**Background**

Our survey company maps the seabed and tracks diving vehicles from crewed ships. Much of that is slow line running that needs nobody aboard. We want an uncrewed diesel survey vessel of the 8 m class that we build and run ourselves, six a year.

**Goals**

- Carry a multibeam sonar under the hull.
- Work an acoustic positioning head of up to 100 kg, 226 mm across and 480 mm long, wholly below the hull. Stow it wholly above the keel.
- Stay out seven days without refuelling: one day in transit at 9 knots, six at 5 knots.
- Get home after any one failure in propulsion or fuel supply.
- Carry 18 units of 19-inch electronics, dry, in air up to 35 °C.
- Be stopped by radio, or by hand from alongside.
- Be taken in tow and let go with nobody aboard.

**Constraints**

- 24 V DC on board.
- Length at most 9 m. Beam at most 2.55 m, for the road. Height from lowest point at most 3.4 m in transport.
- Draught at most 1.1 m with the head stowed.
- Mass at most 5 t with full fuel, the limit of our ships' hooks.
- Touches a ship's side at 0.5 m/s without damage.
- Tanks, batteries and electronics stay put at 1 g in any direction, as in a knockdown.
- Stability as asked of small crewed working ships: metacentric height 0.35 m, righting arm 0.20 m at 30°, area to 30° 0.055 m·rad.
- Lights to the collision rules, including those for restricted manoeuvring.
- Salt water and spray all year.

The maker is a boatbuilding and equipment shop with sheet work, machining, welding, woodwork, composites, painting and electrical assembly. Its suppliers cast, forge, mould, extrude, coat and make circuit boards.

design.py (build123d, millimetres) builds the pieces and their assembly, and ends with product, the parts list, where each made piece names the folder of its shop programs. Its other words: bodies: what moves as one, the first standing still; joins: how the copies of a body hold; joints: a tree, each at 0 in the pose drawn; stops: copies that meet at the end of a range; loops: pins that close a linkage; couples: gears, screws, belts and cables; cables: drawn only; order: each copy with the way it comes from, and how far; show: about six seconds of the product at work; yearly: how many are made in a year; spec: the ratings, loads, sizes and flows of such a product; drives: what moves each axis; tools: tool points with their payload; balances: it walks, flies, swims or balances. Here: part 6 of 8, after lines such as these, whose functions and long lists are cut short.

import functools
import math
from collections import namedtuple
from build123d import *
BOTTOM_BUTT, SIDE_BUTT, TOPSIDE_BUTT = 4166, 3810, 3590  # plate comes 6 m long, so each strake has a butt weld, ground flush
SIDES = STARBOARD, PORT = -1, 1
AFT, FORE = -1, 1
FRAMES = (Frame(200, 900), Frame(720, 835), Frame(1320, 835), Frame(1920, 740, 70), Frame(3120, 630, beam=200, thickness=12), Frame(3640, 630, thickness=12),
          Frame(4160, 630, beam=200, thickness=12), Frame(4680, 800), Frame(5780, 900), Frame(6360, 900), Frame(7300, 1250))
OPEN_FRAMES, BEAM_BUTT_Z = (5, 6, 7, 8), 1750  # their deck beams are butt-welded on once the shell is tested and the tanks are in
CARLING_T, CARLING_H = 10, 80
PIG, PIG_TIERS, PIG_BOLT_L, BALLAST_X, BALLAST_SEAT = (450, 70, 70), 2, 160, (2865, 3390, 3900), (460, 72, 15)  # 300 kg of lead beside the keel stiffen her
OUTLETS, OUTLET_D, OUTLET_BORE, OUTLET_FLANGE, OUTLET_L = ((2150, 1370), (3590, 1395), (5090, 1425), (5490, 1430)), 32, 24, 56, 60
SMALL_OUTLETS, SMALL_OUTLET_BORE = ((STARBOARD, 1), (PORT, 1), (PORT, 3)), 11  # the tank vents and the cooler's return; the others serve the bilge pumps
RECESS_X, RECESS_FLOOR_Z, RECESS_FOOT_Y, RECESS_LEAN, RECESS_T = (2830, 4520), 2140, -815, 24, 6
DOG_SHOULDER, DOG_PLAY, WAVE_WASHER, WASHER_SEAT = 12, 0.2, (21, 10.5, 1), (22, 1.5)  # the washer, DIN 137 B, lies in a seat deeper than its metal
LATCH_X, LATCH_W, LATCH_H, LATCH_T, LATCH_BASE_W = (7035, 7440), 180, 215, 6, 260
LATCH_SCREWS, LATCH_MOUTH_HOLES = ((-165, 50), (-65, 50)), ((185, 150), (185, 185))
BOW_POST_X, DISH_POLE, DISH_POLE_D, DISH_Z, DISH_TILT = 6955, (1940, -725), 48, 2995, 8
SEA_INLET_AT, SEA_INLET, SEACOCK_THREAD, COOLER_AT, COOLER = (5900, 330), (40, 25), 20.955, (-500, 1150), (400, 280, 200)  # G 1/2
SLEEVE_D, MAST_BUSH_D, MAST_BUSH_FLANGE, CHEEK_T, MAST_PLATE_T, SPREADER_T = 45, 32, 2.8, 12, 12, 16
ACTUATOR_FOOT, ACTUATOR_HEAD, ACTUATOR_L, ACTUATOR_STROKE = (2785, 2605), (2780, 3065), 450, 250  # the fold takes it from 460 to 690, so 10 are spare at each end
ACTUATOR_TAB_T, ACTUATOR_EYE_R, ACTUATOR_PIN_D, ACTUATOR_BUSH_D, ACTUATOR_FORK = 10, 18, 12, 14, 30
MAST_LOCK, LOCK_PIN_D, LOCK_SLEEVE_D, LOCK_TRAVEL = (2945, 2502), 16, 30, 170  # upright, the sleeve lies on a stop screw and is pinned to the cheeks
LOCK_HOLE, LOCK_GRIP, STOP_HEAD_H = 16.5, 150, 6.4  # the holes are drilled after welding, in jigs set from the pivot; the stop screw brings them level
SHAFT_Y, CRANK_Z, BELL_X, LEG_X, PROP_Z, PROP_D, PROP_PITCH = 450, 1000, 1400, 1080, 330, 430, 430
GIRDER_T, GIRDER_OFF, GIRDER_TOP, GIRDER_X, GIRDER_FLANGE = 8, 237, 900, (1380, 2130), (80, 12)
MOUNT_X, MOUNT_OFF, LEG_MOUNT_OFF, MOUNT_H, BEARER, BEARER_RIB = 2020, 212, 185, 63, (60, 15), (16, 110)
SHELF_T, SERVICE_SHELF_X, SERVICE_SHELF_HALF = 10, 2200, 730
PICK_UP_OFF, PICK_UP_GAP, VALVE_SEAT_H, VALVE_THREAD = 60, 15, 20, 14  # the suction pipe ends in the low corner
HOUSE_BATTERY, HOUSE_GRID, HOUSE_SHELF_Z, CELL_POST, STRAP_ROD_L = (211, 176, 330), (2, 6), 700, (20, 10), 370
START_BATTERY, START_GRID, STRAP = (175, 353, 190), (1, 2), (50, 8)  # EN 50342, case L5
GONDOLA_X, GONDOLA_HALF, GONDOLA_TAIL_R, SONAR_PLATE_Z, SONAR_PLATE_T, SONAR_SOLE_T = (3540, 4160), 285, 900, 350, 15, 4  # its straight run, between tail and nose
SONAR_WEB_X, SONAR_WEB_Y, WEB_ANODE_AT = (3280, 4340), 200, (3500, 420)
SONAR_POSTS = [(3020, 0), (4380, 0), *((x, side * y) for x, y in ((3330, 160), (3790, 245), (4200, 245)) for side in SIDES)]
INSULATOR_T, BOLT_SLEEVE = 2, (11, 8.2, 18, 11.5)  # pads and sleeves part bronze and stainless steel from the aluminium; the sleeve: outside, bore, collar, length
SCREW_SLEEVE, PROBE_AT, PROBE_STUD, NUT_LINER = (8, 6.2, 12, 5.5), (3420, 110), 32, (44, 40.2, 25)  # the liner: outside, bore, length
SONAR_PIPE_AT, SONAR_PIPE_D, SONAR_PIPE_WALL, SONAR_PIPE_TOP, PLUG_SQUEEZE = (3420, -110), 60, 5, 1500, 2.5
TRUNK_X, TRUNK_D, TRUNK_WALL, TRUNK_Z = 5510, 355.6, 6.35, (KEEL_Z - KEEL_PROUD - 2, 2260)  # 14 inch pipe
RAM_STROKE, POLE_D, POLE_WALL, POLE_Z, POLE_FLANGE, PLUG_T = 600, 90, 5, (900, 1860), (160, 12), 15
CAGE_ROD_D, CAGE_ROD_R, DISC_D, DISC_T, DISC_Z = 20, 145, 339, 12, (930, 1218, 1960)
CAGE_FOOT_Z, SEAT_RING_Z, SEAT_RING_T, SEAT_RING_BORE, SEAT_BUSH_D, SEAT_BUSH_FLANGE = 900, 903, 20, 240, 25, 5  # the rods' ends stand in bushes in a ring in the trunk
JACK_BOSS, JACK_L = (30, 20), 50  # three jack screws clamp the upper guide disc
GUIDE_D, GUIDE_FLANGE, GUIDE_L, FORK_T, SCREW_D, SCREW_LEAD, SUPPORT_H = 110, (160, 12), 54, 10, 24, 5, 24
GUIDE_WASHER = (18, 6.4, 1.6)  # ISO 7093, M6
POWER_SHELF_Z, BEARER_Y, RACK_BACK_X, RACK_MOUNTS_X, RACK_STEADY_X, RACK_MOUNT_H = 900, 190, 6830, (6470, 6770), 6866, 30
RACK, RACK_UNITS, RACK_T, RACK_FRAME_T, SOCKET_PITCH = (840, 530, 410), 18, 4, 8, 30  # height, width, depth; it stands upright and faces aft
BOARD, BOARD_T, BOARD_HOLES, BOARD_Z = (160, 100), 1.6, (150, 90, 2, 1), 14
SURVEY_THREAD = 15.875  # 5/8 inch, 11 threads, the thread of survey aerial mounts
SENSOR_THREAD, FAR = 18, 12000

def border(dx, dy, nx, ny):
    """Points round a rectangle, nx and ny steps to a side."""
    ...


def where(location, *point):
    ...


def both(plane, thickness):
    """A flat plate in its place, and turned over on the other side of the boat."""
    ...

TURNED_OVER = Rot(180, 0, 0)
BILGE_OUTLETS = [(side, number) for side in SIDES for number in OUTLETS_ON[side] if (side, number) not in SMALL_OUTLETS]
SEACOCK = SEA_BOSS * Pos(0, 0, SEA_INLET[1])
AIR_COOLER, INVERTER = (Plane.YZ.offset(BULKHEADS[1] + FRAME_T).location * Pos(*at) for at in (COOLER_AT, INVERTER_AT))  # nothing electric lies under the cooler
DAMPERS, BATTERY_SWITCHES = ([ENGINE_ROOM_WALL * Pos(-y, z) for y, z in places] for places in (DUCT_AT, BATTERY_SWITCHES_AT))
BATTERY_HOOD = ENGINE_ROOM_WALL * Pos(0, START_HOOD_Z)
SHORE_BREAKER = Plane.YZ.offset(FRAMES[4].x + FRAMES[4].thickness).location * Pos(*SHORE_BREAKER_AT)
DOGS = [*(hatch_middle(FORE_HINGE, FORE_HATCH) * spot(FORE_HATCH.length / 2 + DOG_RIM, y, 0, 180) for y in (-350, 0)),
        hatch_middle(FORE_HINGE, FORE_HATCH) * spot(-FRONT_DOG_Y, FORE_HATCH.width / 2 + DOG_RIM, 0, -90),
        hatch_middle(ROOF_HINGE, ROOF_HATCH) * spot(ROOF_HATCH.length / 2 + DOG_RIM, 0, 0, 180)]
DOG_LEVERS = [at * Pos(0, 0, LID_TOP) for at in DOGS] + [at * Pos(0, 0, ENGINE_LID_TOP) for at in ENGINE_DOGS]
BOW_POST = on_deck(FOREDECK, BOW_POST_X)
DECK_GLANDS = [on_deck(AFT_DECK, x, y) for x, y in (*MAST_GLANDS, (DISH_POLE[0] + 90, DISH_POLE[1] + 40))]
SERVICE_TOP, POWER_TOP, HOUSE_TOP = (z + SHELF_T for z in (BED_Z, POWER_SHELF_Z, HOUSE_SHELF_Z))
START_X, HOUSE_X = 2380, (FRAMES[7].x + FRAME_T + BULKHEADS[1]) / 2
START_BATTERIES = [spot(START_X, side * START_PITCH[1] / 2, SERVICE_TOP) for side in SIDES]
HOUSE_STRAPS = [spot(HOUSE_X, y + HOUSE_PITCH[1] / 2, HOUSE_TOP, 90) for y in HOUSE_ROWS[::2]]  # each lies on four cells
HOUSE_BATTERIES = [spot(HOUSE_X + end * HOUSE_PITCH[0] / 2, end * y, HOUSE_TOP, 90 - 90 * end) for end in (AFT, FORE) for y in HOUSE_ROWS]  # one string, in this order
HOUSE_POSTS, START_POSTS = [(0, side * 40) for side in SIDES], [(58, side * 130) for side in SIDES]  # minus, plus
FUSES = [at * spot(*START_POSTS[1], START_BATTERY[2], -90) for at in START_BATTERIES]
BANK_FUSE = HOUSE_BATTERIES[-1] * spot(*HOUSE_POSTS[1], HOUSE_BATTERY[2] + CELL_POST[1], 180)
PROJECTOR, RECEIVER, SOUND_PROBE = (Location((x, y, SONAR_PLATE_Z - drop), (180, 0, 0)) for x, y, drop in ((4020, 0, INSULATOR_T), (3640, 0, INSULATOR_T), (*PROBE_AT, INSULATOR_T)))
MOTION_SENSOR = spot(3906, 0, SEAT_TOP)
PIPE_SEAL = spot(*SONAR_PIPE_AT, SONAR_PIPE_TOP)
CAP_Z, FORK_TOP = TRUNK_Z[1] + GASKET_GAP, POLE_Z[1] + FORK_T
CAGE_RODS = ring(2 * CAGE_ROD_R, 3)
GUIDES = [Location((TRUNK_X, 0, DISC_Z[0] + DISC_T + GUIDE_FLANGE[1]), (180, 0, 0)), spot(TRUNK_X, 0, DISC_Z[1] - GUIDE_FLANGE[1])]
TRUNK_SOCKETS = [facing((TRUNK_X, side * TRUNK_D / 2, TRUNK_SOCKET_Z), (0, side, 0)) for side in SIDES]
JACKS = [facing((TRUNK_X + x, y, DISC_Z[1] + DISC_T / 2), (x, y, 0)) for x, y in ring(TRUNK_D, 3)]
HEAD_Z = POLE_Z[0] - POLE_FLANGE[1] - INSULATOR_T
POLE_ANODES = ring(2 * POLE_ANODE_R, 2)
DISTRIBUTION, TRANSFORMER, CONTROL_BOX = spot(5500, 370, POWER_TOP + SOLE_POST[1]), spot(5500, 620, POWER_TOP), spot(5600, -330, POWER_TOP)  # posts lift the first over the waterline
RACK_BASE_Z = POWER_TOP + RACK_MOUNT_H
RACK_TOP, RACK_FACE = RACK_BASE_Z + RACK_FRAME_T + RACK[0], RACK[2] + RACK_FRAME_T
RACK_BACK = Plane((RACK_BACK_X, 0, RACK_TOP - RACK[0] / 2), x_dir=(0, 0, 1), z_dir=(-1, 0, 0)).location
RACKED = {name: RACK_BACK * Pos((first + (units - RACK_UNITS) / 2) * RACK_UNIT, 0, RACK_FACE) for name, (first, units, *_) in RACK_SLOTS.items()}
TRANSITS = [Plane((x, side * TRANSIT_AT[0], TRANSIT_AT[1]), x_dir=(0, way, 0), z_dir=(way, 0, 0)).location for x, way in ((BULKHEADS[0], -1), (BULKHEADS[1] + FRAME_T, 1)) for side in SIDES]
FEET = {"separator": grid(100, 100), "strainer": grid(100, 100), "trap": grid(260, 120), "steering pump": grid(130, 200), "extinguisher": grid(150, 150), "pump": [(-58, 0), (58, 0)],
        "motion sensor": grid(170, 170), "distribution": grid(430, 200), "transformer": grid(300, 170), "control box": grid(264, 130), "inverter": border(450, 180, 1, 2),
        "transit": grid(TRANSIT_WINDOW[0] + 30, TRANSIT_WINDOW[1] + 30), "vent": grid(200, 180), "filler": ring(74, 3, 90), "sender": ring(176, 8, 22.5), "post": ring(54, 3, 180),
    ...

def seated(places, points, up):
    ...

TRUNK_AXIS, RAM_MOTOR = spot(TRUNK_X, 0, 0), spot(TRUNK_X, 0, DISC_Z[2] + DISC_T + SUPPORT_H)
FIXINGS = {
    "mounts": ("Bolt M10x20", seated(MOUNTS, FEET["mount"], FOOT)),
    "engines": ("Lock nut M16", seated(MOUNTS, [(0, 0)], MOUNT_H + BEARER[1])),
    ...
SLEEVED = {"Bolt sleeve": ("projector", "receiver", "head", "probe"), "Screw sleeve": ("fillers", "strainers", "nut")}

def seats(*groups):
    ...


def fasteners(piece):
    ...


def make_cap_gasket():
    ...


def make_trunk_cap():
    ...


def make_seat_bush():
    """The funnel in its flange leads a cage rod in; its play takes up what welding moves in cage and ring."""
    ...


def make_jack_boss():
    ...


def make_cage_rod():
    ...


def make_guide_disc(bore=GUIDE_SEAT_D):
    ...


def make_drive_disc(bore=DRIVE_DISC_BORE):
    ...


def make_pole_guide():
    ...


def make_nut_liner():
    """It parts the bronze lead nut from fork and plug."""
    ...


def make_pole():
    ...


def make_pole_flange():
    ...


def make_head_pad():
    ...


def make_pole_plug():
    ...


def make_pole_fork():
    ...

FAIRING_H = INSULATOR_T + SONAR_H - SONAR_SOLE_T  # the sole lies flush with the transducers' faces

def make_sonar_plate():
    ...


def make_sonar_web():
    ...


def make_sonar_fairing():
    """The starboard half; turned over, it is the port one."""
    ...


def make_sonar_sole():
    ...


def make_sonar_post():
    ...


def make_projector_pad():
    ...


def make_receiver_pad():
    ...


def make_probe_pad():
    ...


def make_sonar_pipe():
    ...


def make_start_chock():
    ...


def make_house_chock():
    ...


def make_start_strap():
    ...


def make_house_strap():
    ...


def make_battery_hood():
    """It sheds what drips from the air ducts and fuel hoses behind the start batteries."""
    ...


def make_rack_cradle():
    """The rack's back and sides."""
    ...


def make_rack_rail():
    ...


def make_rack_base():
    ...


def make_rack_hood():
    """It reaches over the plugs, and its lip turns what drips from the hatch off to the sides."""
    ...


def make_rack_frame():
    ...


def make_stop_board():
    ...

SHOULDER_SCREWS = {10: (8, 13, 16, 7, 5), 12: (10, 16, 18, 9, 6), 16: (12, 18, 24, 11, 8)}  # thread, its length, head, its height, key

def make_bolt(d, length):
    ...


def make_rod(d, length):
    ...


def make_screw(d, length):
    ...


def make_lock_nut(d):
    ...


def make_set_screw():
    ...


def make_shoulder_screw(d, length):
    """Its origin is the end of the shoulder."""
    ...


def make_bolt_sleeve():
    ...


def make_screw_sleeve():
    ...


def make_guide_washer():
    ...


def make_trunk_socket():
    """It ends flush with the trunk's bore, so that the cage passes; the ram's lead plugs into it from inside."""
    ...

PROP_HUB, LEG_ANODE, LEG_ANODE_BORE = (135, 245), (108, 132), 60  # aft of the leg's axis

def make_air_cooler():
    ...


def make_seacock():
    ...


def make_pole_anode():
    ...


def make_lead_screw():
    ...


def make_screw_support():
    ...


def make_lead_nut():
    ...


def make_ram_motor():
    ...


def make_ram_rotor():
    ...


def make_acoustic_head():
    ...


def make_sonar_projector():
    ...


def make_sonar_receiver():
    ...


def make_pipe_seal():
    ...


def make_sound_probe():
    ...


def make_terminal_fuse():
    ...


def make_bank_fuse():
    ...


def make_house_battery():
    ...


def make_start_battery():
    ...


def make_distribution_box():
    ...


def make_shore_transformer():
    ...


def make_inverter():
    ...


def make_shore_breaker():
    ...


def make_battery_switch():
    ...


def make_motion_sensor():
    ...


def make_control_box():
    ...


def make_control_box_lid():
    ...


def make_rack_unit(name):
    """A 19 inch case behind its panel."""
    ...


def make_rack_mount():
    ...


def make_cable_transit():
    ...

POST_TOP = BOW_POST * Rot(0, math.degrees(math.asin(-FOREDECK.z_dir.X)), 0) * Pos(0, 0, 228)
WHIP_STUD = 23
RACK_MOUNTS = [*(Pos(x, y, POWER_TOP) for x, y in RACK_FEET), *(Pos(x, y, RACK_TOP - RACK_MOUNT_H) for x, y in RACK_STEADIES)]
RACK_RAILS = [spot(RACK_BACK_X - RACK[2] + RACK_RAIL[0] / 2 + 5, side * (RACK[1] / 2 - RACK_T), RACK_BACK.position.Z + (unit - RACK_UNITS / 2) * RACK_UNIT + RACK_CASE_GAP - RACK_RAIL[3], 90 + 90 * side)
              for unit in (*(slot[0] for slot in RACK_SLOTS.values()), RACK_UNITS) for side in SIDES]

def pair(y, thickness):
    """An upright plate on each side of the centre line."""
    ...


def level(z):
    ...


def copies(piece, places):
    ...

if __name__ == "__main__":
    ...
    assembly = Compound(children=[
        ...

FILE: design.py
        *copies(make_seat_bush(), [at * TURNED_OVER for at in seated([TRUNK_AXIS], CAGE_RODS, SEAT_RING_Z + SEAT_RING_T + SEAT_BUSH_FLANGE)]),  # Seat bush
        *copies(make_jack_boss(), JACKS),  # Jack boss
        *copies(make_trunk_socket(), TRUNK_SOCKETS),  # Trunk socket
        TRUNK_AXIS * level(TRUNK_Z[1]) * make_cap_gasket(),  # Cap gasket-1
        TRUNK_AXIS * level(CAP_Z) * make_trunk_cap(),  # Trunk cap-1
        *copies(make_cage_rod(), seated([TRUNK_AXIS], CAGE_RODS, CAGE_FOOT_Z)),  # Cage rod
        *copies(make_guide_disc(), [TRUNK_AXIS * level(z) for z in DISC_Z[:2]]),  # Guide disc
        TRUNK_AXIS * level(DISC_Z[2]) * make_drive_disc(),  # Drive disc-1
        *copies(make_pole_guide(), GUIDES),  # Pole guide
        TRUNK_AXIS * level(POLE_Z[0]) * make_pole(),  # Pole-1
        TRUNK_AXIS * level(POLE_Z[0] - POLE_FLANGE[1]) * make_pole_flange(),  # Pole flange-1
        TRUNK_AXIS * level(POLE_Z[1] - PLUG_T) * make_pole_plug(),  # Pole plug-1
        TRUNK_AXIS * level(POLE_Z[1]) * make_pole_fork(),  # Pole fork-1
        TRUNK_AXIS * level(FORK_TOP + INSULATOR_T) * TURNED_OVER * make_nut_liner(),  # Nut liner-1
        TRUNK_AXIS * level(FORK_TOP + INSULATOR_T) * make_lead_nut(),  # Lead nut-1
        RAM_MOTOR * make_lead_screw(),  # Lead screw-1
        RAM_MOTOR * level(-SUPPORT_H) * make_screw_support(),  # Screw support-1
        RAM_MOTOR * make_ram_motor(),  # Ram motor-1
        RAM_MOTOR * make_ram_rotor(),  # Ram rotor-1
        TRUNK_AXIS * level(HEAD_Z) * make_head_pad(),  # Head pad-1
        TRUNK_AXIS * level(HEAD_Z) * make_acoustic_head(),  # Acoustic head-1
        *copies(make_pole_anode(), seated([TRUNK_AXIS], POLE_ANODES, POLE_Z[0])),  # Pole anode
        # sonar
        level(SONAR_PLATE_Z) * make_sonar_plate(),  # Sonar plate-1
        *copies(make_sonar_web(), pair(SONAR_WEB_Y, GIRDER_T)),  # Sonar web
        *copies(make_sonar_fairing(), both(Plane.XY.offset(SONAR_PLATE_Z - FAIRING_H), FAIRING_H)),  # Sonar fairing
        *copies(make_sonar_post(), [Pos(x, y, SONAR_PLATE_Z) * TURNED_OVER for x, y in SONAR_POSTS]),  # Sonar post
        level(SONAR_PLATE_Z - FAIRING_H - SONAR_SOLE_T) * make_sonar_sole(),  # Sonar sole-1
        PROJECTOR * level(-INSULATOR_T) * make_projector_pad(),  # Projector pad-1
        RECEIVER * level(-INSULATOR_T) * make_receiver_pad(),  # Receiver pad-1
        SOUND_PROBE * level(-INSULATOR_T) * make_probe_pad(),  # Probe pad-1
        *copies(make_bolt_sleeve(), seats(*SLEEVED["Bolt sleeve"])),  # Bolt sleeve
        *copies(make_screw_sleeve(), seats(*SLEEVED["Screw sleeve"])),  # Screw sleeve
        Pos(*SONAR_PIPE_AT, SONAR_PLATE_Z) * make_sonar_pipe(),  # Sonar pipe-1
        PIPE_SEAL * make_pipe_seal(),  # Pipe seal-1
        PROJECTOR * make_sonar_projector(),  # Sonar projector-1
        RECEIVER * make_sonar_receiver(),  # Sonar receiver-1
        SOUND_PROBE * make_sound_probe(),  # Sound probe-1
        MOTION_SENSOR * make_motion_sensor(),  # Motion sensor-1
        # supply and control
        Pos(START_X, 0, SERVICE_TOP) * make_start_chock(),  # Start chock-1
        Pos(HOUSE_X, 0, HOUSE_TOP) * make_house_chock(),  # House chock-1
        *copies(make_start_battery(), START_BATTERIES),  # Start battery
        Pos(START_X, 0, SERVICE_TOP + START_BATTERY[2]) * make_start_strap(),  # Start strap-1
        *copies(make_house_battery(), HOUSE_BATTERIES),  # House battery
        *copies(make_house_strap(), [at * level(HOUSE_BATTERY[2]) for at in HOUSE_STRAPS]),  # House strap
        *copies(make_terminal_fuse(), FUSES),  # Terminal fuse
        *copies(make_battery_switch(), BATTERY_SWITCHES),  # Battery switch
        BATTERY_HOOD * make_battery_hood(),  # Battery hood-1
        SHORE_BREAKER * make_shore_breaker(),  # Shore breaker-1
        BANK_FUSE * make_bank_fuse(),  # Bank fuse-1
        DISTRIBUTION * make_distribution_box(),  # Distribution box-1
        TRANSFORMER * make_shore_transformer(),  # Shore transformer-1
        INVERTER * make_inverter(),  # Inverter-1
        AIR_COOLER * make_air_cooler(),  # Air cooler-1
        SEACOCK * make_seacock(),  # Seacock-1
        CONTROL_BOX * make_control_box(),  # Control box-1
        CONTROL_BOX * level(BOARD_Z) * make_stop_board(),  # Stop board-1
        CONTROL_BOX * level(80) * make_control_box_lid(),  # Control box lid-1
        *copies(make_cable_transit(), TRANSITS),  # Cable transit
        *copies(make_rack_mount(), RACK_MOUNTS),  # Rack mount
        level(RACK_BASE_Z) * make_rack_base(),  # Rack base-1
        RACK_BACK * make_rack_cradle(),  # Rack cradle-1
        *copies(make_rack_rail(), RACK_RAILS),  # Rack rail
        RACK_BACK * level(RACK[2]) * make_rack_frame(),  # Rack frame-1
        level(RACK_TOP) * make_rack_hood(),  # Rack hood-1
        RACKED["Vehicle computer"] * make_rack_unit("Vehicle computer"),  # Vehicle computer-1
        RACKED["Ethernet switch"] * make_rack_unit("Ethernet switch"),  # Ethernet switch-1
        RACKED["Radio"] * make_rack_unit("Radio"),  # Radio-1
        RACKED["Converter unit"] * make_rack_unit("Converter unit"),  # Converter unit-1
        RACKED["Survey computer"] * make_rack_unit("Survey computer"),  # Survey computer-1
        RACKED["Sonar processor"] * make_rack_unit("Sonar processor"),  # Sonar processor-1
        RACKED["Acoustic transceiver"] * make_rack_unit("Acoustic transceiver"),  # Acoustic transceiver-1
        # fasteners
        *copies(make_bolt(8, 20), fasteners("Bolt M8x20")),  # Bolt M8x20
        *copies(make_bolt(8, 25), fasteners("Bolt M8x25")),  # Bolt M8x25
        *copies(make_bolt(8, 30), fasteners("Bolt M8x30")),  # Bolt M8x30
        *copies(make_bolt(8, 40), fasteners("Bolt M8x40")),  # Bolt M8x40
        *copies(make_bolt(10, 20), fasteners("Bolt M10x20")),  # Bolt M10x20
        *copies(make_bolt(10, 25), fasteners("Bolt M10x25")),  # Bolt M10x25
        *copies(make_bolt(10, 40), fasteners("Bolt M10x40")),  # Bolt M10x40
        *copies(make_bolt(10, PIG_BOLT_L), seats("ballast")),  # Bolt M10x160
        *copies(make_bolt(10, 220), fasteners("Bolt M10x220")),  # Bolt M10x220
        *copies(make_rod(10, STRAP_ROD_L), seats("house rods")),  # Rod M10x370
        *copies(make_bolt(12, 40), fasteners("Bolt M12x40")),  # Bolt M12x40
        *copies(make_bolt(12, JACK_L), seats("jacks")),  # Bolt M12x50
        *copies(make_bolt(12, 200), fasteners("Bolt M12x200")),  # Bolt M12x200
        *copies(make_lock_nut(6), fasteners("Lock nut M6")),  # Lock nut M6
        *copies(make_lock_nut(8), fasteners("Lock nut M8")),  # Lock nut M8
        *copies(make_lock_nut(10), fasteners("Lock nut M10")),  # Lock nut M10
        *copies(make_lock_nut(12), fasteners("Lock nut M12")),  # Lock nut M12
        *copies(make_lock_nut(16), fasteners("Lock nut M16")),  # Lock nut M16
        *copies(make_screw(3, 6), fasteners("Screw M3x6")),  # Screw M3x6
        *copies(make_screw(5, 12), fasteners("Screw M5x12")),  # Screw M5x12
        *copies(make_screw(5, 30), fasteners("Screw M5x30")),  # Screw M5x30
        *copies(make_screw(6, 12), fasteners("Screw M6x12")),  # Screw M6x12
        *copies(make_screw(6, 16), fasteners("Screw M6x16")),  # Screw M6x16
        *copies(make_screw(6, 20), fasteners("Screw M6x20")),  # Screw M6x20
        *copies(make_guide_washer(), [at * level(-GUIDE_WASHER[2]) for at in seats("lower guide", "upper guide")]),  # Guide washer
        *copies(make_screw(6, 25), fasteners("Screw M6x25")),  # Screw M6x25
        *copies(make_screw(6, 30), fasteners("Screw M6x30")),  # Screw M6x30
        *copies(make_screw(6, 40), fasteners("Screw M6x40")),  # Screw M6x40
        *copies(make_set_screw(), fasteners("Set screw M10x12")),  # Set screw M10x12
        *copies(make_shoulder_screw(10, DOG_SHOULDER), fasteners("Shoulder screw 10x12")),  # Shoulder screw 10x12
        *copies(make_shoulder_screw(ACTUATOR_PIN_D, ACTUATOR_FORK), fasteners("Shoulder screw 12x30")),  # Shoulder screw 12x30
        *copies(make_shoulder_screw(16, 16), fasteners("Shoulder screw 16x16")),  # Shoulder screw 16x16
        *copies(make_shoulder_screw(16, 20), fasteners("Shoulder screw 16x20")),  # Shoulder screw 16x20
    ])


# ================================================================ pieces
PLATE, BAR, STAINLESS, BRONZE, ACETAL, RUBBER, NITRILE, FOAM = "aluminium 5052-H32", "aluminium 6061-T6", "stainless steel 316", "phosphor bronze", "acetal (POM)", "rubber EPDM", "rubber NBR", "foam"
YELLOW, DECK_GREY, MID_GREY, SLATE, BLACK, WHITE = "#f5c400 paint", "#dde3ec paint", "#8d949c paint", "#47525c paint", "#1d1f23 paint", "#f2f2ee plastic"


def made(material, finish, names):
    return {name: {"folder": name.lower().replace(" ", "_"), "material": material, "finish": finish} for name in names.split(", ")}


def bought(unit, grams, finish, material="aluminium 6061-T6", threads=()):
    return {"bought": unit, "grams": grams, "finish": finish, "material": material} | ({"threads": list(threads)} if threads else {})


def thread(male, d, pitch, start, end):
    """Plain numbers are heights on the z axis."""
    start, end = (list(p) if isinstance(p, (tuple, Vector)) else [0, 0, p] for p in (start, end))
    return {"male": male, "d": d, "pitch": pitch, "from": start, "to": end}


def tapped(d, pitch, points, z0, z1):
    return [thread(False, d, pitch, (x, y, z0), (x, y, z1)) for x, y in points]


M12_FOOT, AERIAL_FOOT = [thread(True, 12, 1.75, 0, -MAST_PLATE_T)], [thread(True, SURVEY_THREAD, 2.309, 0, -SPREADER_T)]
DIESEL = "marine diesel motor 33 kW at 3000 rpm with sail-drive gearbox 2.49:1, 12 V starter and 24 V 75 A alternator"
STEERING_CYLINDER, STRUT = "hydraulic steering cylinder 32 x 20 x 190 with bronze-bushed eyes and position sensor, 70 bar", "locking gas spring with eyes 10/22, stroke 300, length 700, 600 N, with its own brake"
MAST_ACTUATOR = f"linear actuator 24 V, 6000 N, {ACTUATOR_L} closed, stroke {ACTUATOR_STROKE}, self-locking, with adjustable fork, end switches and position sensor, IP67"
LEAD_SCREW = "lead screw set Tr24x5 with flange nut and support bearing"
GEAR_MOTOR, PAN_TILT = "planetary gear motor 24 V 250 W, 240 rpm, 9 N m, hollow shaft, encoder, IP68", "marine thermal and daylight camera with pan and tilt servo motors, 24 V 30 W"
ENCLOSURE, STANDARDS = "enclosure 240 x 160 x 84, IP67, with glands", {"Bolt": "ISO4017", "Screw": "ISO4762", "Lock nut": "ISO7040", "Set screw": "ISO4026", "Rod": "ROD"}

STRAKES = "Aft bottom", "Fore bottom", "Aft side", "Fore side", "Aft topside", "Fore topside"
PIECES = {
    **made(PLATE, YELLOW, ", ".join(f"{name} {side}" for name in STRAKES for side in ("starboard", "port"))),
    **made(PLATE, YELLOW, "Transom, Stern deck, Deck step, Roof, House front, House corner, Bow step, "
                          "Aft spray rail, Fore spray rail, Keel bar, Stem bar, Cleat pad, Trunk collar, Trunk flange, Trunk gusset 1, Trunk gusset 2, Trunk gusset 3, Trunk gusset 4, "
                          "Trunk fairing, Trunk shoe, Seat ring, Sonar plate, Sonar web, Sonar fairing, Sonar sole"),
    **made(PLATE, DECK_GREY, "Aft deck, Foredeck, Fore lid, Roof lid, Engine lid, Lid rib, Roof cover, Roof flange, Recess grating, Recess aft end, Strut head lug, Corner cap, Dish pad"),
    **made(PLATE, BLACK, "Bow deck, Fore coaming, Roof coaming, Hinge lug, Hinge strap, Engine hinge lug, Engine hinge strap, Deck eye, Latch pad, Latch cover, Column half, Mast ledge, "
                         "Actuator tab, Radar platform, Radar gusset, Light bracket, Stern bracket, Lifting lug"),
    **made(PLATE, SLATE, "Recess floor, Recess wall, Recess fore end, Intake grille, Intake frame, Mast cheek, Mast step, Actuator post, Spreader, Lid corner"),
    **made(PLATE, MID_GREY, "Mast cowl, Trunk cap"),
    **made(PLATE, "aluminium", ", ".join(f"Frame {k + 1}" for k in range(len(FRAMES)))),
    **made(PLATE, "aluminium", ", ".join(f"Deck beam {number}" for number in OPEN_FRAMES)),
    **made(PLATE, "aluminium", "Dog, Inner stringer, Middle stringer, Outer stringer, Lower side stringer, Upper side stringer, Engine bulkhead, Tank bulkhead, Collision bulkhead, Inner girder, "
                               "Outer girder, Aft carling, Fore carling, Mast girder, Cleat backing, Start chock, House chock, Girder flange, Inner bed wall, Outer bed wall, Drive bed, "
                               "Steering shelf, Service shelf, Battery shelf, Power shelf, Sensor seat, Pump seat, "
                               "Rack bearer, Cable tray, Tank bottom, Tank top, Tank end, Tank baffle, Tank pad, Tank stay, Tank ring, Strut foot lug, Start strap, "
                               "House strap, Rack cradle, Rack frame, Rack base, Rack hood, Rack bracket, Rack rail, Sole, Tank foot, Ballast seat, Battery hood"),
    **made(PLATE, "grey anodised aluminium", "Guide disc, Drive disc, Pole flange, Pole plug, Pole fork"),
    **made(BAR, "grey anodised aluminium", "Cage rod, Pole"),
    **made(BAR, YELLOW, "Hull ring, Trunk, Sonar pipe, Sonar post, Sea inlet"),
    **made(BAR, BLACK, "Outlet, Small outlet, Long coaming, Short coaming, Dog boss, Engine dog boss, Mast sleeve, Lock sleeve"),
    **made(BAR, SLATE, "Dish pole"),
    **made(BAR, DECK_GREY, "Long lid bar, Short lid bar"),
    **made(BAR, "aluminium", "Hose spigot, Duct spigot, Fuel spigot, Filler spigot, Rudder tube, Steering post, Jack boss, Sole post"),
    **made(STAINLESS, "stainless steel", "Mast pin, Pin washer, Rudder stock, Rudder blade, Tiller boss, Tiller arm, Stock cap, Tie bar"),
    **made(BRONZE, "bronze", "Tie bush"),
    **made(ACETAL, "white plastic", "Mast bush, Rudder bush, Pole guide, Seat bush, Head pad, Projector pad, Receiver pad, Probe pad, Strainer pad, Nut liner"),
    **made(RUBBER, "black rubber", "Roof gasket, Cap gasket, Lug boot, Rubbing strip, Nose pad"),
    **made(NITRILE, "black rubber", "Tank gasket, Filler gasket"),
    **made(FOAM, "black rubber", "Fore seal, Roof seal, Engine seal"),
    **made(FOAM, "#2b2b2e paint", ", ".join(f"{length} fender {side}" for length in ("Aft", "Mid", "Fore", "Bow") for side in ("starboard", "port"))),
    **made("FR4", "green plastic", "Stop board"),
    "Engine": bought(DIESEL, 195000, "#9aa0a6 paint", "cast iron"),
    "Drive leg": bought(DIESEL, 34000, "#9aa0a6 paint", "aluminium A356"),
    "Leg diaphragm": bought(DIESEL, 900, "black rubber", NITRILE),
    "Clamp ring": bought(DIESEL, 1500, "#9aa0a6 paint", "aluminium A356"),
    "Leg anode": bought(DIESEL, 260, "aluminium"),
    "Crankshaft": bought(DIESEL, 31000, "steel", "alloy steel 42CrMo4"),
    "Upright shaft": bought(DIESEL, 3400, "steel", "case-hardening steel 16MnCr5"),
    "Propeller shaft": bought(DIESEL, 1800, "stainless steel", STAINLESS, [thread(True, 16, 2, (-PROP_HUB[1], 0, 0), (-PROP_HUB[1] - 25, 0, 0))]),
    "Propeller": bought(f"three-blade sail-drive propeller {PROP_D} x {PROP_PITCH}, isolated hub", 6500, "bronze", BRONZE),
    "Propeller nut": bought("locking cone nut M16 for sail drives", 1100, "bronze", BRONZE, [thread(False, 16, 2, 0, 30)]),
    "Engine mount": bought("flexible marine engine mount, stud M16, 110 between bolts", 1500, BLACK, "mild steel S235", [thread(True, 16, 2, MOUNT_H, MOUNT_H + 38)]),
    "Fuel separator": bought("diesel filter and water separator, 220 l/h", 1900, "white paint"),
    "Sea strainer": bought("sea water strainer with seacock, 25 hose", 2400, "bronze", BRONZE),
    "Water trap": bought("wet exhaust water trap with gooseneck, 76 hose", 5600, "black plastic", "PP"),
    "Extinguisher": bought("clean-agent engine room extinguisher 6 kg, with thermal bulb 79 C, 24 V release and pressure switch", 11000, "red paint", "mild steel S235"),
    "Bilge pump": bought("bilge pump 24 V 100 W with level switch and non-return valve, 32 hose", 1600, "#2456a8 plastic", "ABS"),
    "Heat detector": bought("marine heat detector 72 C, 1 NC, M18, IP67", 150, WHITE, "PC", [thread(True, SENSOR_THREAD, 1, 0, -CARLING_T)]),
    "Hatch switch": bought("inductive proximity switch M18, 24 V, IP68", 70, "stainless steel", STAINLESS, [thread(True, SENSOR_THREAD, 1, 0, -CARLING_T)]),
    "Tank sender": bought("tank level sender 24 V on a lid of 200, with suction, return and vent", 2200, "stainless steel", STAINLESS, tapped(VALVE_THREAD, 1.5, [(0, -PICK_UP_OFF)], VALVE_SEAT_H, VALVE_SEAT_H - 14)),
    "Fuel valve": bought("diesel shut-off solenoid valve 24 V 10 W, shut without current, with a tee for 10 hose", 450, "stainless steel", STAINLESS, [thread(True, VALVE_THREAD, 1.5, 0, -11)]),
    "Transfer pump": bought("reversing diesel gear pump 24 V 60 W, 6 l/min, with a valve that is shut without current, 10 hose", 1600, BLACK),
    "Vent fan": bought("intake fan 24 V 120 W, 600 m3/h, with mist trap, sump and non-return drain, 150 hose", 2800, "black plastic", "PP"),
    "Fire damper": bought("marine fire damper 150, held open by 24 V 5 W, shut by its spring, with thermal release 72 C", 3000, "stainless steel", STAINLESS),
    "Float switch": bought("high-water float switch 24 V, 1 NC, IP68, on a stem with stud M8", 70, WHITE, "PP", [thread(True, 8, 1.25, 0, 1 - SHELF_T)]),
    "Ballast pig": bought("lead ballast pig 25 kg with two bolt holes, sealed in epoxy", 24500, SLATE, "lead"),
    "Battery blower": bought("ignition-protected blower 24 V 10 W, 40 m3/h, with mist trap, sump and non-return drain, 50 hose", 500, "black plastic", "PP"),
    "Air outlet": bought("louvred air outlet 150 x 260, with self-closing fire and spray flap", 900, SLATE),
    "Air cooler": bought("sea water air cooler 1.5 kW, with fan and pump 24 V 120 W, condensate pan and drain, 16 hose", 12000, MID_GREY),
    "Seacock": bought("composite seacock G1/2 with strainer, 16 hose", 350, "black plastic", "PA6", [thread(True, SEACOCK_THREAD, 1.814, 0, -16)]),
    "Anode": bought("weld-on aluminium anode 200 x 70", 950, "aluminium"),
    "Cylinder barrel": bought(STEERING_CYLINDER, 1600, BLACK),
    "Cylinder rod": bought(STEERING_CYLINDER, 950, "chrome", STAINLESS),
    "Steering pump": bought("reversing steering pump 24 V 200 W, 1 l/min, with lock valves and a relief valve for each side", 6500, BLACK),
    "Strut tube": bought(STRUT, 270, "black paint", "mild steel S235"),
    "Strut rod": bought(STRUT, 236, "chrome", "steel C45"),
    "Actuator": bought(MAST_ACTUATOR, 1560, BLACK),
    "Actuator rod": bought(MAST_ACTUATOR, 740, "stainless steel", STAINLESS),
    "Lead screw": bought(LEAD_SCREW, 2500, "stainless steel", STAINLESS),
    "Screw support": bought(LEAD_SCREW, 1700, "stainless steel", STAINLESS),
    "Lead nut": bought(LEAD_SCREW, 640, "bronze", BRONZE),
    "Ram motor": bought(GEAR_MOTOR, 5200, BLACK),
    "Ram rotor": bought(GEAR_MOTOR, 240, "steel", STAINLESS),
    "Acoustic head": bought("USBL acoustic positioning head 48 V", 34000, "#c8551e plastic", BRONZE, tapped(8, 1.25, FEET["head"], 0, -18)),
    "Sonar projector": bought("multibeam sonar projector 200 to 400 kHz", 21000, "black plastic", STAINLESS),
    "Sonar receiver": bought("multibeam sonar receiver 200 to 400 kHz", 17000, "black plastic", STAINLESS),
    "Pipe seal": bought("sealing plug for a bore of 50, three cables, 1 bar", 110, "black rubber", RUBBER),
    "Sound probe": bought("sound speed probe 24 V", 500, "stainless steel", STAINLESS, [thread(True, 8, 1.25, 0, -PROBE_STUD)]),
    "Motion sensor": bought("inertial motion sensor 24 V 18 W", 4500, "#2456a8 paint"),
    "Start battery": bought("sealed lead-acid start battery 12 V 95 Ah, case L5", 26000, "black plastic", "PP"),
    "House battery": bought("sealed lead-acid cell 2 V 400 Ah", 26000, "#50565c plastic", "PP", tapped(8, 1.25, HOUSE_POSTS, HOUSE_BATTERY[2] + CELL_POST[1], HOUSE_BATTERY[2] + CELL_POST[1] - 18)),
    "Bank fuse": bought("bolt-on terminal fuse 200 A with cover", 130, "red plastic", "brass C260"),
    "Terminal fuse": bought("battery post clamp with terminal fuse 200 A and cover", 170, "red plastic", "brass C260"),
    "Distribution box": bought("24 V distribution box with isolator, monitored fuses, drive contactor, motor drivers and shore charger, IP67", 24000, MID_GREY),
    "Shore transformer": bought("potted isolating transformer 230 V 3.6 kVA with breaker and earth-leakage trip, IP66", 24000, "#2456a8 paint"),
    "Shore inlet": bought("shore power inlet 230 V 16 A with screw cap, IP67", 300, WHITE, "PA6"),
    "Shore breaker": bought("two-pole breaker 230 V 16 A with earth-leakage trip 30 mA, in an enclosure IP65", 700, WHITE, "PC V0"),
    "Battery switch": bought("remote battery switch 12 V 300 A, coil 24 V 3 W, open without current, with lock-out knob and alternator field contact, IP67", 800, "red plastic", "PA6"),
    "Inverter": bought("inverter 24 V to 230 V, 2 kW, with earth-leakage trip", 13000, "#2456a8 paint"),
    "Control box": bought(ENCLOSURE, 1500, MID_GREY, "aluminium A380", tapped(5, 0.8, FEET["box lid"], 80, 68) + tapped(3, 0.5, border(*BOARD_HOLES), BOARD_Z, BOARD_Z - 7)),
    "Control box lid": bought("lid for the enclosure 240 x 160, with seal", 400, MID_GREY, "aluminium A380"),
    "Cable transit": bought("sealed cable transit, 30 ways", 2200, "black plastic", "PA6"),
    "Rack mount": bought("shock mount 40 x 30 with studs M8", 110, "black plastic", "mild steel S235", [thread(True, 8, 1.25, 0, -SHELF_T), thread(True, 8, 1.25, RACK_MOUNT_H, RACK_MOUNT_H + 20)]),
    "Vehicle computer": bought("19 inch 3U vehicle computer with real-time inputs and outputs, 24 V 90 W", 12000, BLACK),
    "Ethernet switch": bought("19 inch 1U Ethernet switch 24 V 25 W", 3500, SLATE),
    "Radio": bought("19 inch 2U radio and positioning receiver set with radio stop, 24 V 80 W", 8000, BLACK),
    "Converter unit": bought("19 inch 3U isolated converters 24 V to 12, 24 and 48 V, 1 kW, with fused and switched outputs", 12000, MID_GREY),
    "Survey computer": bought("19 inch 3U survey computer 230 V 250 W", 14000, BLACK),
    "Sonar processor": bought("19 inch 3U multibeam processor 230 V 200 W", 14000, SLATE),
    "Acoustic transceiver": bought("19 inch 3U USBL interface 230 V 120 W", 9000, MID_GREY),
    "Fuel filler": bought("fuel filler with cap, 38 hose", 1200, "brass", "brass CW617N"),
    "Stop button": bought("emergency stop button 22 mm, 2 NC, IP69", 90, "red plastic", "PA6", [thread(True, 22, 1.5, 0, -RECESS_T)]),
    "Key switch": bought("key switch 22 mm, 1 NC, IP69", 110, "black plastic", "PA6", [thread(True, 22, 1.5, 0, -RECESS_T)]),
    "Cable gland": bought("polyamide cable gland M25 x 1.5 with multiple insert, IP68", 20, "black plastic", "PA6", [thread(True, 25, 1.5, 0, -6)]),
    "Trunk socket": bought("keyed bulkhead connector M25 x 1.5, IP68", 30, "black plastic", "PA6", [thread(True, 25, 1.5, 0, -6)]),
    "Cleat": bought("mooring cleat 270", 1400, "stainless steel", STAINLESS),
    "Tow latch": bought("tow latch for a working load of 2 t, with 24 V release", 19000, BLACK, STAINLESS, tapped(6, 1, LATCH_SCREWS, LATCH_H - LATCH_T, LATCH_H - 20)),
    "Mast rest": bought("vee rest 100", 900, "black plastic", "HDPE"),
    "Lid handle": bought("lifting handle, 104 between screws", 300, "stainless steel", STAINLESS),
    "Antenna post": bought("swivel antenna post 5/8-11", 750, "stainless steel", STAINLESS, [thread(True, SURVEY_THREAD, 2.309, *(where(BOW_POST.inverse() * POST_TOP, 0, 0, z) for z in (0, 16)))]),
    "Bow antenna": bought("GNSS antenna 5/8-11", 700, WHITE, "ASA", [thread(False, SURVEY_THREAD, 2.309, 0, 20)]),
    "Satellite terminal": bought("flat satellite terminal 48 V 110 W with pole socket", 6000, "#aebbd4 plastic", "ASA", [thread(False, 10, 1.5, (DISH_POLE_D / 2, 0, -75), (DISH_POLE_D / 2 + 12, 0, -75))]),
    "Radar": bought("radar dome 490, 24 V 20 W", 7400, WHITE, "ASA", tapped(8, 1.25, FEET["radar"], 0, 16)),
    "Camera base": bought(PAN_TILT, 1700, BLACK),
    "Camera yoke": bought(PAN_TILT, 1800, WHITE),
    "Camera head": bought(PAN_TILT, 2200, WHITE),
    "Mast light": bought("all-round signal light 24 V 3 W", 350, "#30343a plastic", "PC", M12_FOOT),
    "Side light": bought("starboard side light, green, 24 V 2 W, 112.5 degrees", 250, "#1f5a44 plastic", "PC"),
    "Port side light": bought("port side light, red, 24 V 2 W, 112.5 degrees", 250, "#6a1f1f plastic", "PC"),
    "Masthead light": bought("masthead light, white, 24 V 3 W, 225 degrees", 250, "#8d949c plastic", "PC"),

    "Stern light": bought("stern light 24 V 2 W, 135 degrees", 250, "#30343a plastic", "PC"),
    "Beacon": bought("active radar reflector and strobe 24 V 5 W", 900, "#1c3fb0 plastic", "PC", M12_FOOT),
    "Horn": bought("electric horn with one trumpet, 24 V 100 W", 500, "brass", "brass C260"),
    "Long whip": bought("VHF aerial 5/8-11", 500, "#565b63 plastic", "ASA", AERIAL_FOOT),
    "Short whip": bought("mobile network aerial 5/8-11", 200, "#565b63 plastic", "ASA", AERIAL_FOOT),
    "Radio whip": bought("data radio aerial 5/8-11", 450, "#565b63 plastic", "ASA", AERIAL_FOOT),
    "Weather station": bought("weather station 24 V on a stem", 1500, WHITE, "ASA"),
    "Mast antenna": bought("GNSS and correction antenna 350, 5/8-11", 3800, WHITE, "ASA", AERIAL_FOOT),
    "Roof whip": bought("emergency beacon aerial with sealed foot", 150, "#e8641c plastic", "ASA", [thread(True, 12, 1.75, 0, -WHIP_STUD)]),
    "Mast camera": bought("fixed camera 24 V 6 W", 700, BLACK),
    "Junction box": bought("junction box IP68, with terminals and a network switch 24 V 5 W", 900, BLACK),
    "Stock seal": bought("shaft seal 50 x 72 x 8", 36, "black rubber", NITRILE),
    "Tiller key": bought("parallel key DIN6885 A 14 x 9 x 45", 42, "stainless steel", STAINLESS),
    "Guide washer": bought("large washer ISO7093, 6.4 x 18 x 1.6", 3, "stainless steel", STAINLESS),
    "Wave washer": bought("wave spring washer DIN137 B, 10.5 x 21 x 1, free height 2.1", 2, "stainless steel", "stainless steel 301"),
    "Bolt sleeve": bought("insulating sleeve with collar for M8", 1, "white plastic", "PA6"),
    "Screw sleeve": bought("insulating sleeve with collar for M6", 1, "white plastic", "PA6"),
    "Pole anode": bought("aluminium anode 45 x 20 with stud M8", 80, "aluminium", threads=[thread(True, 8, 1.25, 0, -10)]),
    "Actuator bush": bought("fibre composite plain bush 12 x 14 x 12", 1, "black plastic", "PA6"),
    "Lock pin": bought(f"ball lock pin {LOCK_PIN_D} x {LOCK_GRIP} with lanyard", 380, "stainless steel", STAINLESS),
    **{name: {"bought": f"{STANDARDS[name.rpartition(' ')[0]]} {name.split()[-1]}", "finish": "stainless steel"} for name, _ in FIXINGS.values() if not name.startswith("Shoulder")},
    **{f"Shoulder screw {d}x{length}": bought(f"shoulder screw ISO7379 {d} x {length}, M{SHOULDER_SCREWS[d][0]}", grams, "stainless steel", STAINLESS,
                                              [thread(True, SHOULDER_SCREWS[d][0], pitch, 0, -SHOULDER_SCREWS[d][1])]) for d, length, pitch, grams in ((10, 12, 1.25, 23), (12, 30, 1.5, 53), (16, 16, 1.75, 77), (16, 20, 1.75, 83))},
}


# ================================================================ names of copies
def nth(name, *numbers):
    return [f"{name}-{number}" for number in numbers]


def first(count, name):
    return nth(name, *range(1, count + 1))


def each(names, number=1):
    return [f"{name}-{number}" for name in names.split(", ")]


def fixed_by(*groups):
    """The copies in these groups of fasteners."""
    found, counts = {}, {}
    for group, (name, places) in FIXINGS.items():
        found[group] = nth(name, *range(counts.get(name, 0) + 1, counts.get(name, 0) + len(places) + 1))
        counts[name] = counts.get(name, 0) + len(places)
    return [copy for group in groups for copy in found[group]]


FRAME_COPIES = [f"Frame {k + 1}-1" for k in range(len(FRAMES))]
BEAM_COPIES = [f"Deck beam {number}-1" for number in OPEN_FRAMES]
BULKHEAD_COPIES = each("Engine bulkhead, Tank bulkhead, Collision bulkhead")
WORDS = {1: "starboard", 2: "port"}  # odd copies lie to starboard
OUTLET_COPIES = dict(zip((*BILGE_OUTLETS, *SMALL_OUTLETS), (*first(len(BILGE_OUTLETS), "Outlet"), *first(len(SMALL_OUTLETS), "Small outlet"))))
ENGINE_DOG_JOINTS = [f"dog {k}" for k in range(len(DOGS) + 1, len(DOG_LEVERS) + 1)]
SLEEVES = {group: nth(name, *(fixed_by(*groups).index(copy) + 1 for copy in fixed_by(group))) for name, groups in SLEEVED.items() for group in groups}
LID_BARS, SIDE_LIGHT_COPIES = [*first(2, "Long lid bar"), *first(2, "Short lid bar")], each("Side light, Port side light")
MAST_WELDMENT = [*first(2, "Column half"), *each("Mast cowl, Mast sleeve, Mast ledge, Actuator tab, Radar platform, Spreader, Lock sleeve"), *first(2, "Stern bracket"), *first(2, "Radar gusset"), *first(7, "Light bracket")]
AERIALS = each("Long whip, Short whip, Radio whip, Weather station, Mast antenna")

RAM_GLAND = nth("Cable gland", len(DECK_GLANDS) + 2)
BODIES = {
    "hull": [],
    **{f"{word} propeller": each("Propeller shaft, Propeller, Propeller nut", k) for k, word in WORDS.items()},
    **{f"{word} leg shaft": each("Upright shaft", k) for k, word in WORDS.items()},
    **{f"{word} crank": each("Crankshaft", k) for k, word in WORDS.items()},
    **{f"{word} rudder": [*each("Rudder stock, Rudder blade, Tiller key, Tiller boss, Tiller arm, Stock cap", k), *(fixed_by(group)[k - 1] for group in ("tillers", "stock caps", "tie bar")),
                          *fixed_by("cylinder")[:2 - k]] for k, word in WORDS.items()},
    "tie bar": ["Tie bar-1", *first(2, "Tie bush")], "cylinder": ["Cylinder barrel-1"], "piston": ["Cylinder rod-1"],
    "mast": [*MAST_WELDMENT, *first(2, "Mast bush"), "Actuator bush-2", *AERIALS, *each("Radar, Camera base, Beacon, Horn, Junction box, Stern light, Masthead light"), *first(6, "Mast light"), *SIDE_LIGHT_COPIES, *first(2, "Mast camera"),
             *fixed_by("radar", "camera", "side lights", "stern light", "masthead light", "weather", "mast cameras", "horn", "junction box")],
    "mast lock": ["Lock pin-1"],
    "actuator": ["Actuator-1", *fixed_by("actuator foot pin", "actuator foot nut")], "actuator rod": ["Actuator rod-1", *fixed_by("actuator head pin", "actuator head nut")],
    "camera yoke": ["Camera yoke-1"], "camera head": ["Camera head-1"],
    "ram": [*each("Pole, Pole flange, Pole plug, Pole fork, Nut liner, Lead nut, Head pad, Acoustic head"), *first(2, "Pole anode"), *RAM_GLAND, *SLEEVES["head"], *SLEEVES["nut"], *fixed_by("head", "nut")], "ram screw": each("Lead screw, Ram rotor"),
    "engine lid": [*each("Engine lid, Engine seal, Mast rest"), *first(2, "Lid rib"), *first(2, "Engine hinge strap"), *first(4, "Strut head lug"), *first(2, "Lid handle"),
                   *first(2, "Lid corner"), *first(2, "Corner cap"), *fixed_by("rest", "rest nuts", "strut head pins", "strut head nuts")],
    **{f"{word} strut rod": each("Strut rod", k) for k, word in WORDS.items()},
    **{f"{word} strut tube": each("Strut tube", k) for k, word in WORDS.items()},
    "fore lid": [*each("Fore lid, Fore seal"), *LID_BARS, *nth("Hinge strap", 1, 2, 3)], "roof lid": [*each("Roof lid, Roof seal"), *nth("Hinge strap", 4, 5)],
    **{f"dog {k}": each("Dog", k) for k in range(1, len(DOG_LEVERS) + 1)},
}


# ================================================================ joins
# Frames, bulkheads, transom and bow step are welded all round. Where one meets a slanting plate only with a short edge, that stretch of its seam has no entry
def joined(how, base, *others):
    return [[other, base, how] for group in others for other in ([group] if isinstance(group, str) else group)]


def side_joins(k, word):
    """The joins that each side of the boat has."""
    aft_bottom, fore_bottom, aft_side, fore_side, aft_topside, fore_topside = (f"{name} {word}-1" for name in STRAKES)
    stringers, side_stringers = each("Inner stringer, Middle stringer, Outer stringer", k), each("Lower side stringer, Upper side stringer, Aft spray rail", k)
    rings, pads = nth("Hull ring", *range(3 * k - 2, 3 * k + 1)), nth("Tank pad", *range(9 * k - 8, 9 * k + 1))
    outlets = {end: [copy for (side, number), copy in OUTLET_COPIES.items() if side == SIDES[k - 1] and end * (OUTLETS[number][0] - SIDE_BUTT) > 0] for end in (AFT, FORE)}
    tank_ties = [zip(nth(name, k, k + 2, k + 4), on[::SIDES[k - 1]]) for name, on in (("Tank foot", pads[3:6]), ("Tank stay", pads[6:]))]
    return [
        *joined("weld", aft_bottom, each("Keel bar, Transom"), fore_bottom, aft_side, FRAME_COPIES[:7], BULKHEAD_COPIES[0], stringers,
                each("Inner girder, Outer girder, Inner bed wall, Outer bed wall, Rudder tube, Sonar web", k)),
        *joined("weld", fore_bottom, each("Keel bar, Stem bar, Trunk"), fore_side, FRAME_COPIES[7:], BULKHEAD_COPIES[1:], stringers),
        *joined("weld", aft_side, each("Transom, Steering shelf"), fore_side, aft_topside, FRAME_COPIES[:6], BULKHEAD_COPIES[0], side_stringers, rings[:2], outlets[AFT]),
        *joined("weld", fore_side, each("Stem bar, Bow deck"), fore_topside, FRAME_COPIES[6:], BULKHEAD_COPIES[1:], side_stringers, f"Fore spray rail-{k}", rings[2:], outlets[FORE]),
        *joined("weld", aft_topside, each("Stern deck, Deck step, Aft deck, Engine bulkhead"), fore_topside),
        *joined("weld", fore_topside, each("Roof, Foredeck"), BULKHEAD_COPIES[1], f"House corner-{k}"),
        *joined("weld", f"House corner-{k}", each("Roof, House front, Foredeck")),
        *joined("weld", f"Inner girder-{k}", f"Girder flange-{k}", "Service shelf-1"), *joined("weld", f"Outer girder-{k}", f"Girder flange-{k + 2}", "Service shelf-1"),
        *joined("weld", f"Drive bed-{k}", FRAME_COPIES[1:3]), *(join for wall in each("Inner bed wall, Outer bed wall", k) for join in joined("weld", wall, f"Drive bed-{k}", FRAME_COPIES[1:3])),
        *joined("weld", f"Mast girder-{k}", "Aft deck-1", BULKHEAD_COPIES[0], BEAM_COPIES[0]),
        *joined("weld", f"Tank bottom-{k}", f"Tank top-{k}", nth("Tank end", 2 * k - 1, 2 * k), nth("Tank baffle", *range(3 * k - 2, 3 * k + 1)), pads[:6]),
        *joined("weld", f"Tank top-{k}", each("Filler spigot, Tank ring", k), nth("Tank end", 2 * k - 1, 2 * k), nth("Tank baffle", *range(3 * k - 2, 3 * k + 1)), pads[6:]),
        *([*plates, "weld"] for ties in tank_ties for plates in ties),
        *joined("weld", aft_side, BEAM_COPIES[:2]), *joined("weld", fore_side, BEAM_COPIES[2:]),
        *joined("weld", f"Aft carling-{k}", "Aft deck-1", FRAME_COPIES[2:4], BULKHEAD_COPIES[0]), *joined("weld", f"Fore carling-{k}", "Foredeck-1", FRAME_COPIES[8:10], BULKHEAD_COPIES[2]),
        *joined("weld", f"Cable tray-{k}", BULKHEAD_COPIES[:2]), *joined("weld", f"Rack bearer-{k}", FRAME_COPIES[8:10], BULKHEAD_COPIES[2]),
        *joined("weld", f"Rudder tube-{k}", "Steering shelf-1"), *joined("press", f"Rudder tube-{k}", nth("Rudder bush", 2 * k - 1, 2 * k), nth("Stock seal", 2 * k - 1, 2 * k)),
        *joined("weld", f"Rudder stock-{k}", f"Rudder blade-{k}"), *joined("weld", f"Tiller boss-{k}", f"Tiller arm-{k}"), *joined("weld", f"Sonar web-{k}", f"Anode-{k + 4}"),
        *joined("weld", f"Long coaming-{k}", first(2, "Short coaming")),
        *joined("glue", aft_side, [f"{length} fender {word}-1" for length in ("Aft", "Mid")]), *joined("glue", fore_side, [f"{length} fender {word}-1" for length in ("Mid", "Fore", "Bow")]),
        *joined("glue", f"Bow fender {word}-1", f"Rubbing strip-{k}", "Nose pad-1"),
    ]


JOINS = [
    *(join for k, word in WORDS.items() for join in side_joins(k, word)),
    *joined("weld", "Transom-1", each("Keel bar, Stern deck"), first(2, "Hose spigot"), first(4, "Anode")),
    *joined("weld", "Keel bar-1", "Trunk-1", first(3, "Pump seat"), first(6, "Ballast seat")), *joined("weld", "Stem bar-1", "Trunk-1", "Pump seat-4"),
    *joined("weld", "Engine bulkhead-1", "Service shelf-1", first(2, "Duct spigot"), first(4, "Fuel spigot"), first(4, "Strut foot lug")),
    *joined("weld", "Tank bulkhead-1", each("Battery shelf, Power shelf")),
    *joined("weld", "Steering shelf-1", FRAME_COPIES[:2], first(3, "Steering post")), *joined("weld", "Service shelf-1", "Start chock-1"),
    *joined("weld", "Battery shelf-1", FRAME_COPIES[7], "House chock-1"), *joined("weld", "Power shelf-1", FRAME_COPIES[8], "Trunk-1", nth("Sole post", 5, 6, 7, 8)),
    *([beam, FRAME_COPIES[number - 1], "weld"] for beam, number in zip(BEAM_COPIES, OPEN_FRAMES)),
    *joined("weld", BEAM_COPIES[0], nth("Lifting lug", 1, 2)), *joined("weld", BEAM_COPIES[2], nth("Lifting lug", 3, 4)), *joined("weld", "Sensor seat-1", FRAME_COPIES[5:7]),
    *joined("weld", "Stern deck-1", "Deck step-1", FRAME_COPIES[0], nth("Cleat pad", 3, 4)),
    *joined("weld", "Aft deck-1", each("Deck step, Roof, Engine bulkhead, Dish pad, Mast step"), FRAME_COPIES[2:4], BEAM_COPIES[0], first(2, "Long coaming"), first(2, "Short coaming"), first(4, "Engine hinge lug"),
            first(6, "Engine dog boss"), first(2, "Mast cheek"), nth("Lifting lug", 1, 2)),
    *joined("weld", "Dish pad-1", "Dish pole-1"), *joined("weld", "Mast step-1", first(2, "Mast cheek"), "Actuator post-1"),
    *joined("press", "Actuator post-1", "Actuator bush-1"), *joined("press", "Actuator tab-1", "Actuator bush-2"),
    *joined("weld", "Roof-1", each("House front, Roof flange"), BEAM_COPIES[1:3]),
    *joined("weld", "Foredeck-1", each("House front, Bow step, Trunk, Trunk collar, Fore coaming"), BULKHEAD_COPIES[1:], FRAME_COPIES[8:10], first(6, "Hinge lug"),
            first(3, "Dog boss"), first(2, "Cleat pad"), first(2, "Cleat backing"), first(8, "Deck eye")),
    *joined("weld", "Bow deck-1", each("Bow step, Latch pad")),
    *joined("weld", "Recess wall-1", each("Recess floor, Recess aft end, Recess fore end, Aft deck, Roof"), BEAM_COPIES[:3]),
    *joined("weld", "Recess floor-1", each("Recess grating, Recess aft end, Recess fore end, Aft topside starboard, Fore topside starboard")),
    *joined("weld", "Recess aft end-1", "Aft topside starboard-1"), *joined("weld", "Recess fore end-1", "Fore topside starboard-1"),
    *joined("weld", "Roof cover-1", "Roof coaming-1", nth("Hinge lug", 7, 8, 9, 10), "Dog boss-4"), *joined("glue", "Roof cover-1", first(2, "Lug boot")),
    *joined("weld", "Trunk-1", "Trunk flange-1", [f"Trunk gusset {size}-{k}" for size in (1, 2, 3, 4) for k in WORDS], each("Seat ring, Trunk shoe"), first(3, "Jack boss"), first(4, "Trunk fairing")),
    *joined("weld", "Trunk shoe-1", first(4, "Trunk fairing")), *joined("press", "Seat ring-1", first(3, "Seat bush")),
    *joined("weld", "Fore bottom starboard-1", nth("Trunk fairing", 2, 3), "Sea inlet-1"), *joined("weld", "Fore bottom port-1", nth("Trunk fairing", 1, 4)),
    *joined("weld", "Sensor seat-1", first(4, "Sole post")), *joined("weld", "Collision bulkhead-1", "Rack bracket-1"),
    *joined("weld", "Rack cradle-1", each("Rack frame, Rack base, Rack hood"), first(len(RACK_RAILS), "Rack rail")), *joined("weld", "Rack frame-1", each("Rack base, Rack hood")),
    *joined("weld", "Sonar fairing-1", "Sonar fairing-2"),
    *joined("weld", "Sonar plate-1", first(2, "Sonar web"), first(2, "Sonar fairing"), first(8, "Sonar post"), "Sonar pipe-1"), *joined("weld", "Sonar pipe-1", "Aft bottom starboard-1"),
    *joined("press", "Sonar pipe-1", "Pipe seal-1"),
    *([*each("Terminal fuse, Start battery", k), "clamp"] for k in WORDS),
    *(join for disc_copy in (*first(2, "Guide disc"), "Drive disc-1") for join in joined("weld", disc_copy, first(3, "Cage rod"))),
    *joined("press", "Tie bar-1", first(2, "Tie bush")),
    *joined("weld", "Pole-1", each("Pole flange, Pole plug")),
    *joined("weld", "Column half-1", [copy for copy in MAST_WELDMENT if copy not in ("Column half-1", "Radar gusset-2", "Light bracket-7", "Lock sleeve-1")]),
    *joined("weld", "Column half-2", each("Mast cowl, Mast sleeve, Actuator tab, Spreader, Radar platform"), first(2, "Stern bracket"), "Radar gusset-2", first(7, "Light bracket")),
    *joined("weld", "Radar platform-1", first(2, "Radar gusset")), *joined("weld", "Mast cowl-1", each("Mast ledge, Lock sleeve")), *joined("press", "Mast sleeve-1", first(2, "Mast bush")),
    *joined("weld", "Engine lid-1", first(2, "Lid rib"), first(2, "Engine hinge strap"), first(4, "Strut head lug"), first(2, "Lid corner")), *joined("glue", "Engine lid-1", "Engine seal-1"),
    *([*each("Corner cap, Lid corner", k), "weld"] for k in WORDS),
    *joined("weld", "Fore lid-1", nth("Hinge strap", 1, 2, 3)), *joined("glue", "Fore lid-1", "Fore seal-1"),
    *joined("weld", "Fore lid-1", LID_BARS), *(join for bar in LID_BARS[:2] for join in joined("weld", bar, LID_BARS[2:])),
    *joined("weld", "Roof lid-1", nth("Hinge strap", 4, 5)), *joined("glue", "Roof lid-1", "Roof seal-1"),
]


# ================================================================ joints and drives
def joint(name, kind, on, at, axis, moves=None, **words):
    return {"name": name, "type": kind, "on": on, "moves": moves or name, "at": list(at), "axis": list(axis), **words}


def loop(one, other, at, axis):
    return {"between": [one, other], "at": list(at), "axis": list(axis)}


def opening_axis(hinge):
    return -Plane(hinge).y_dir


X, Y, Z = Vector(1, 0, 0), Vector(0, 1, 0), Vector(0, 0, 1)
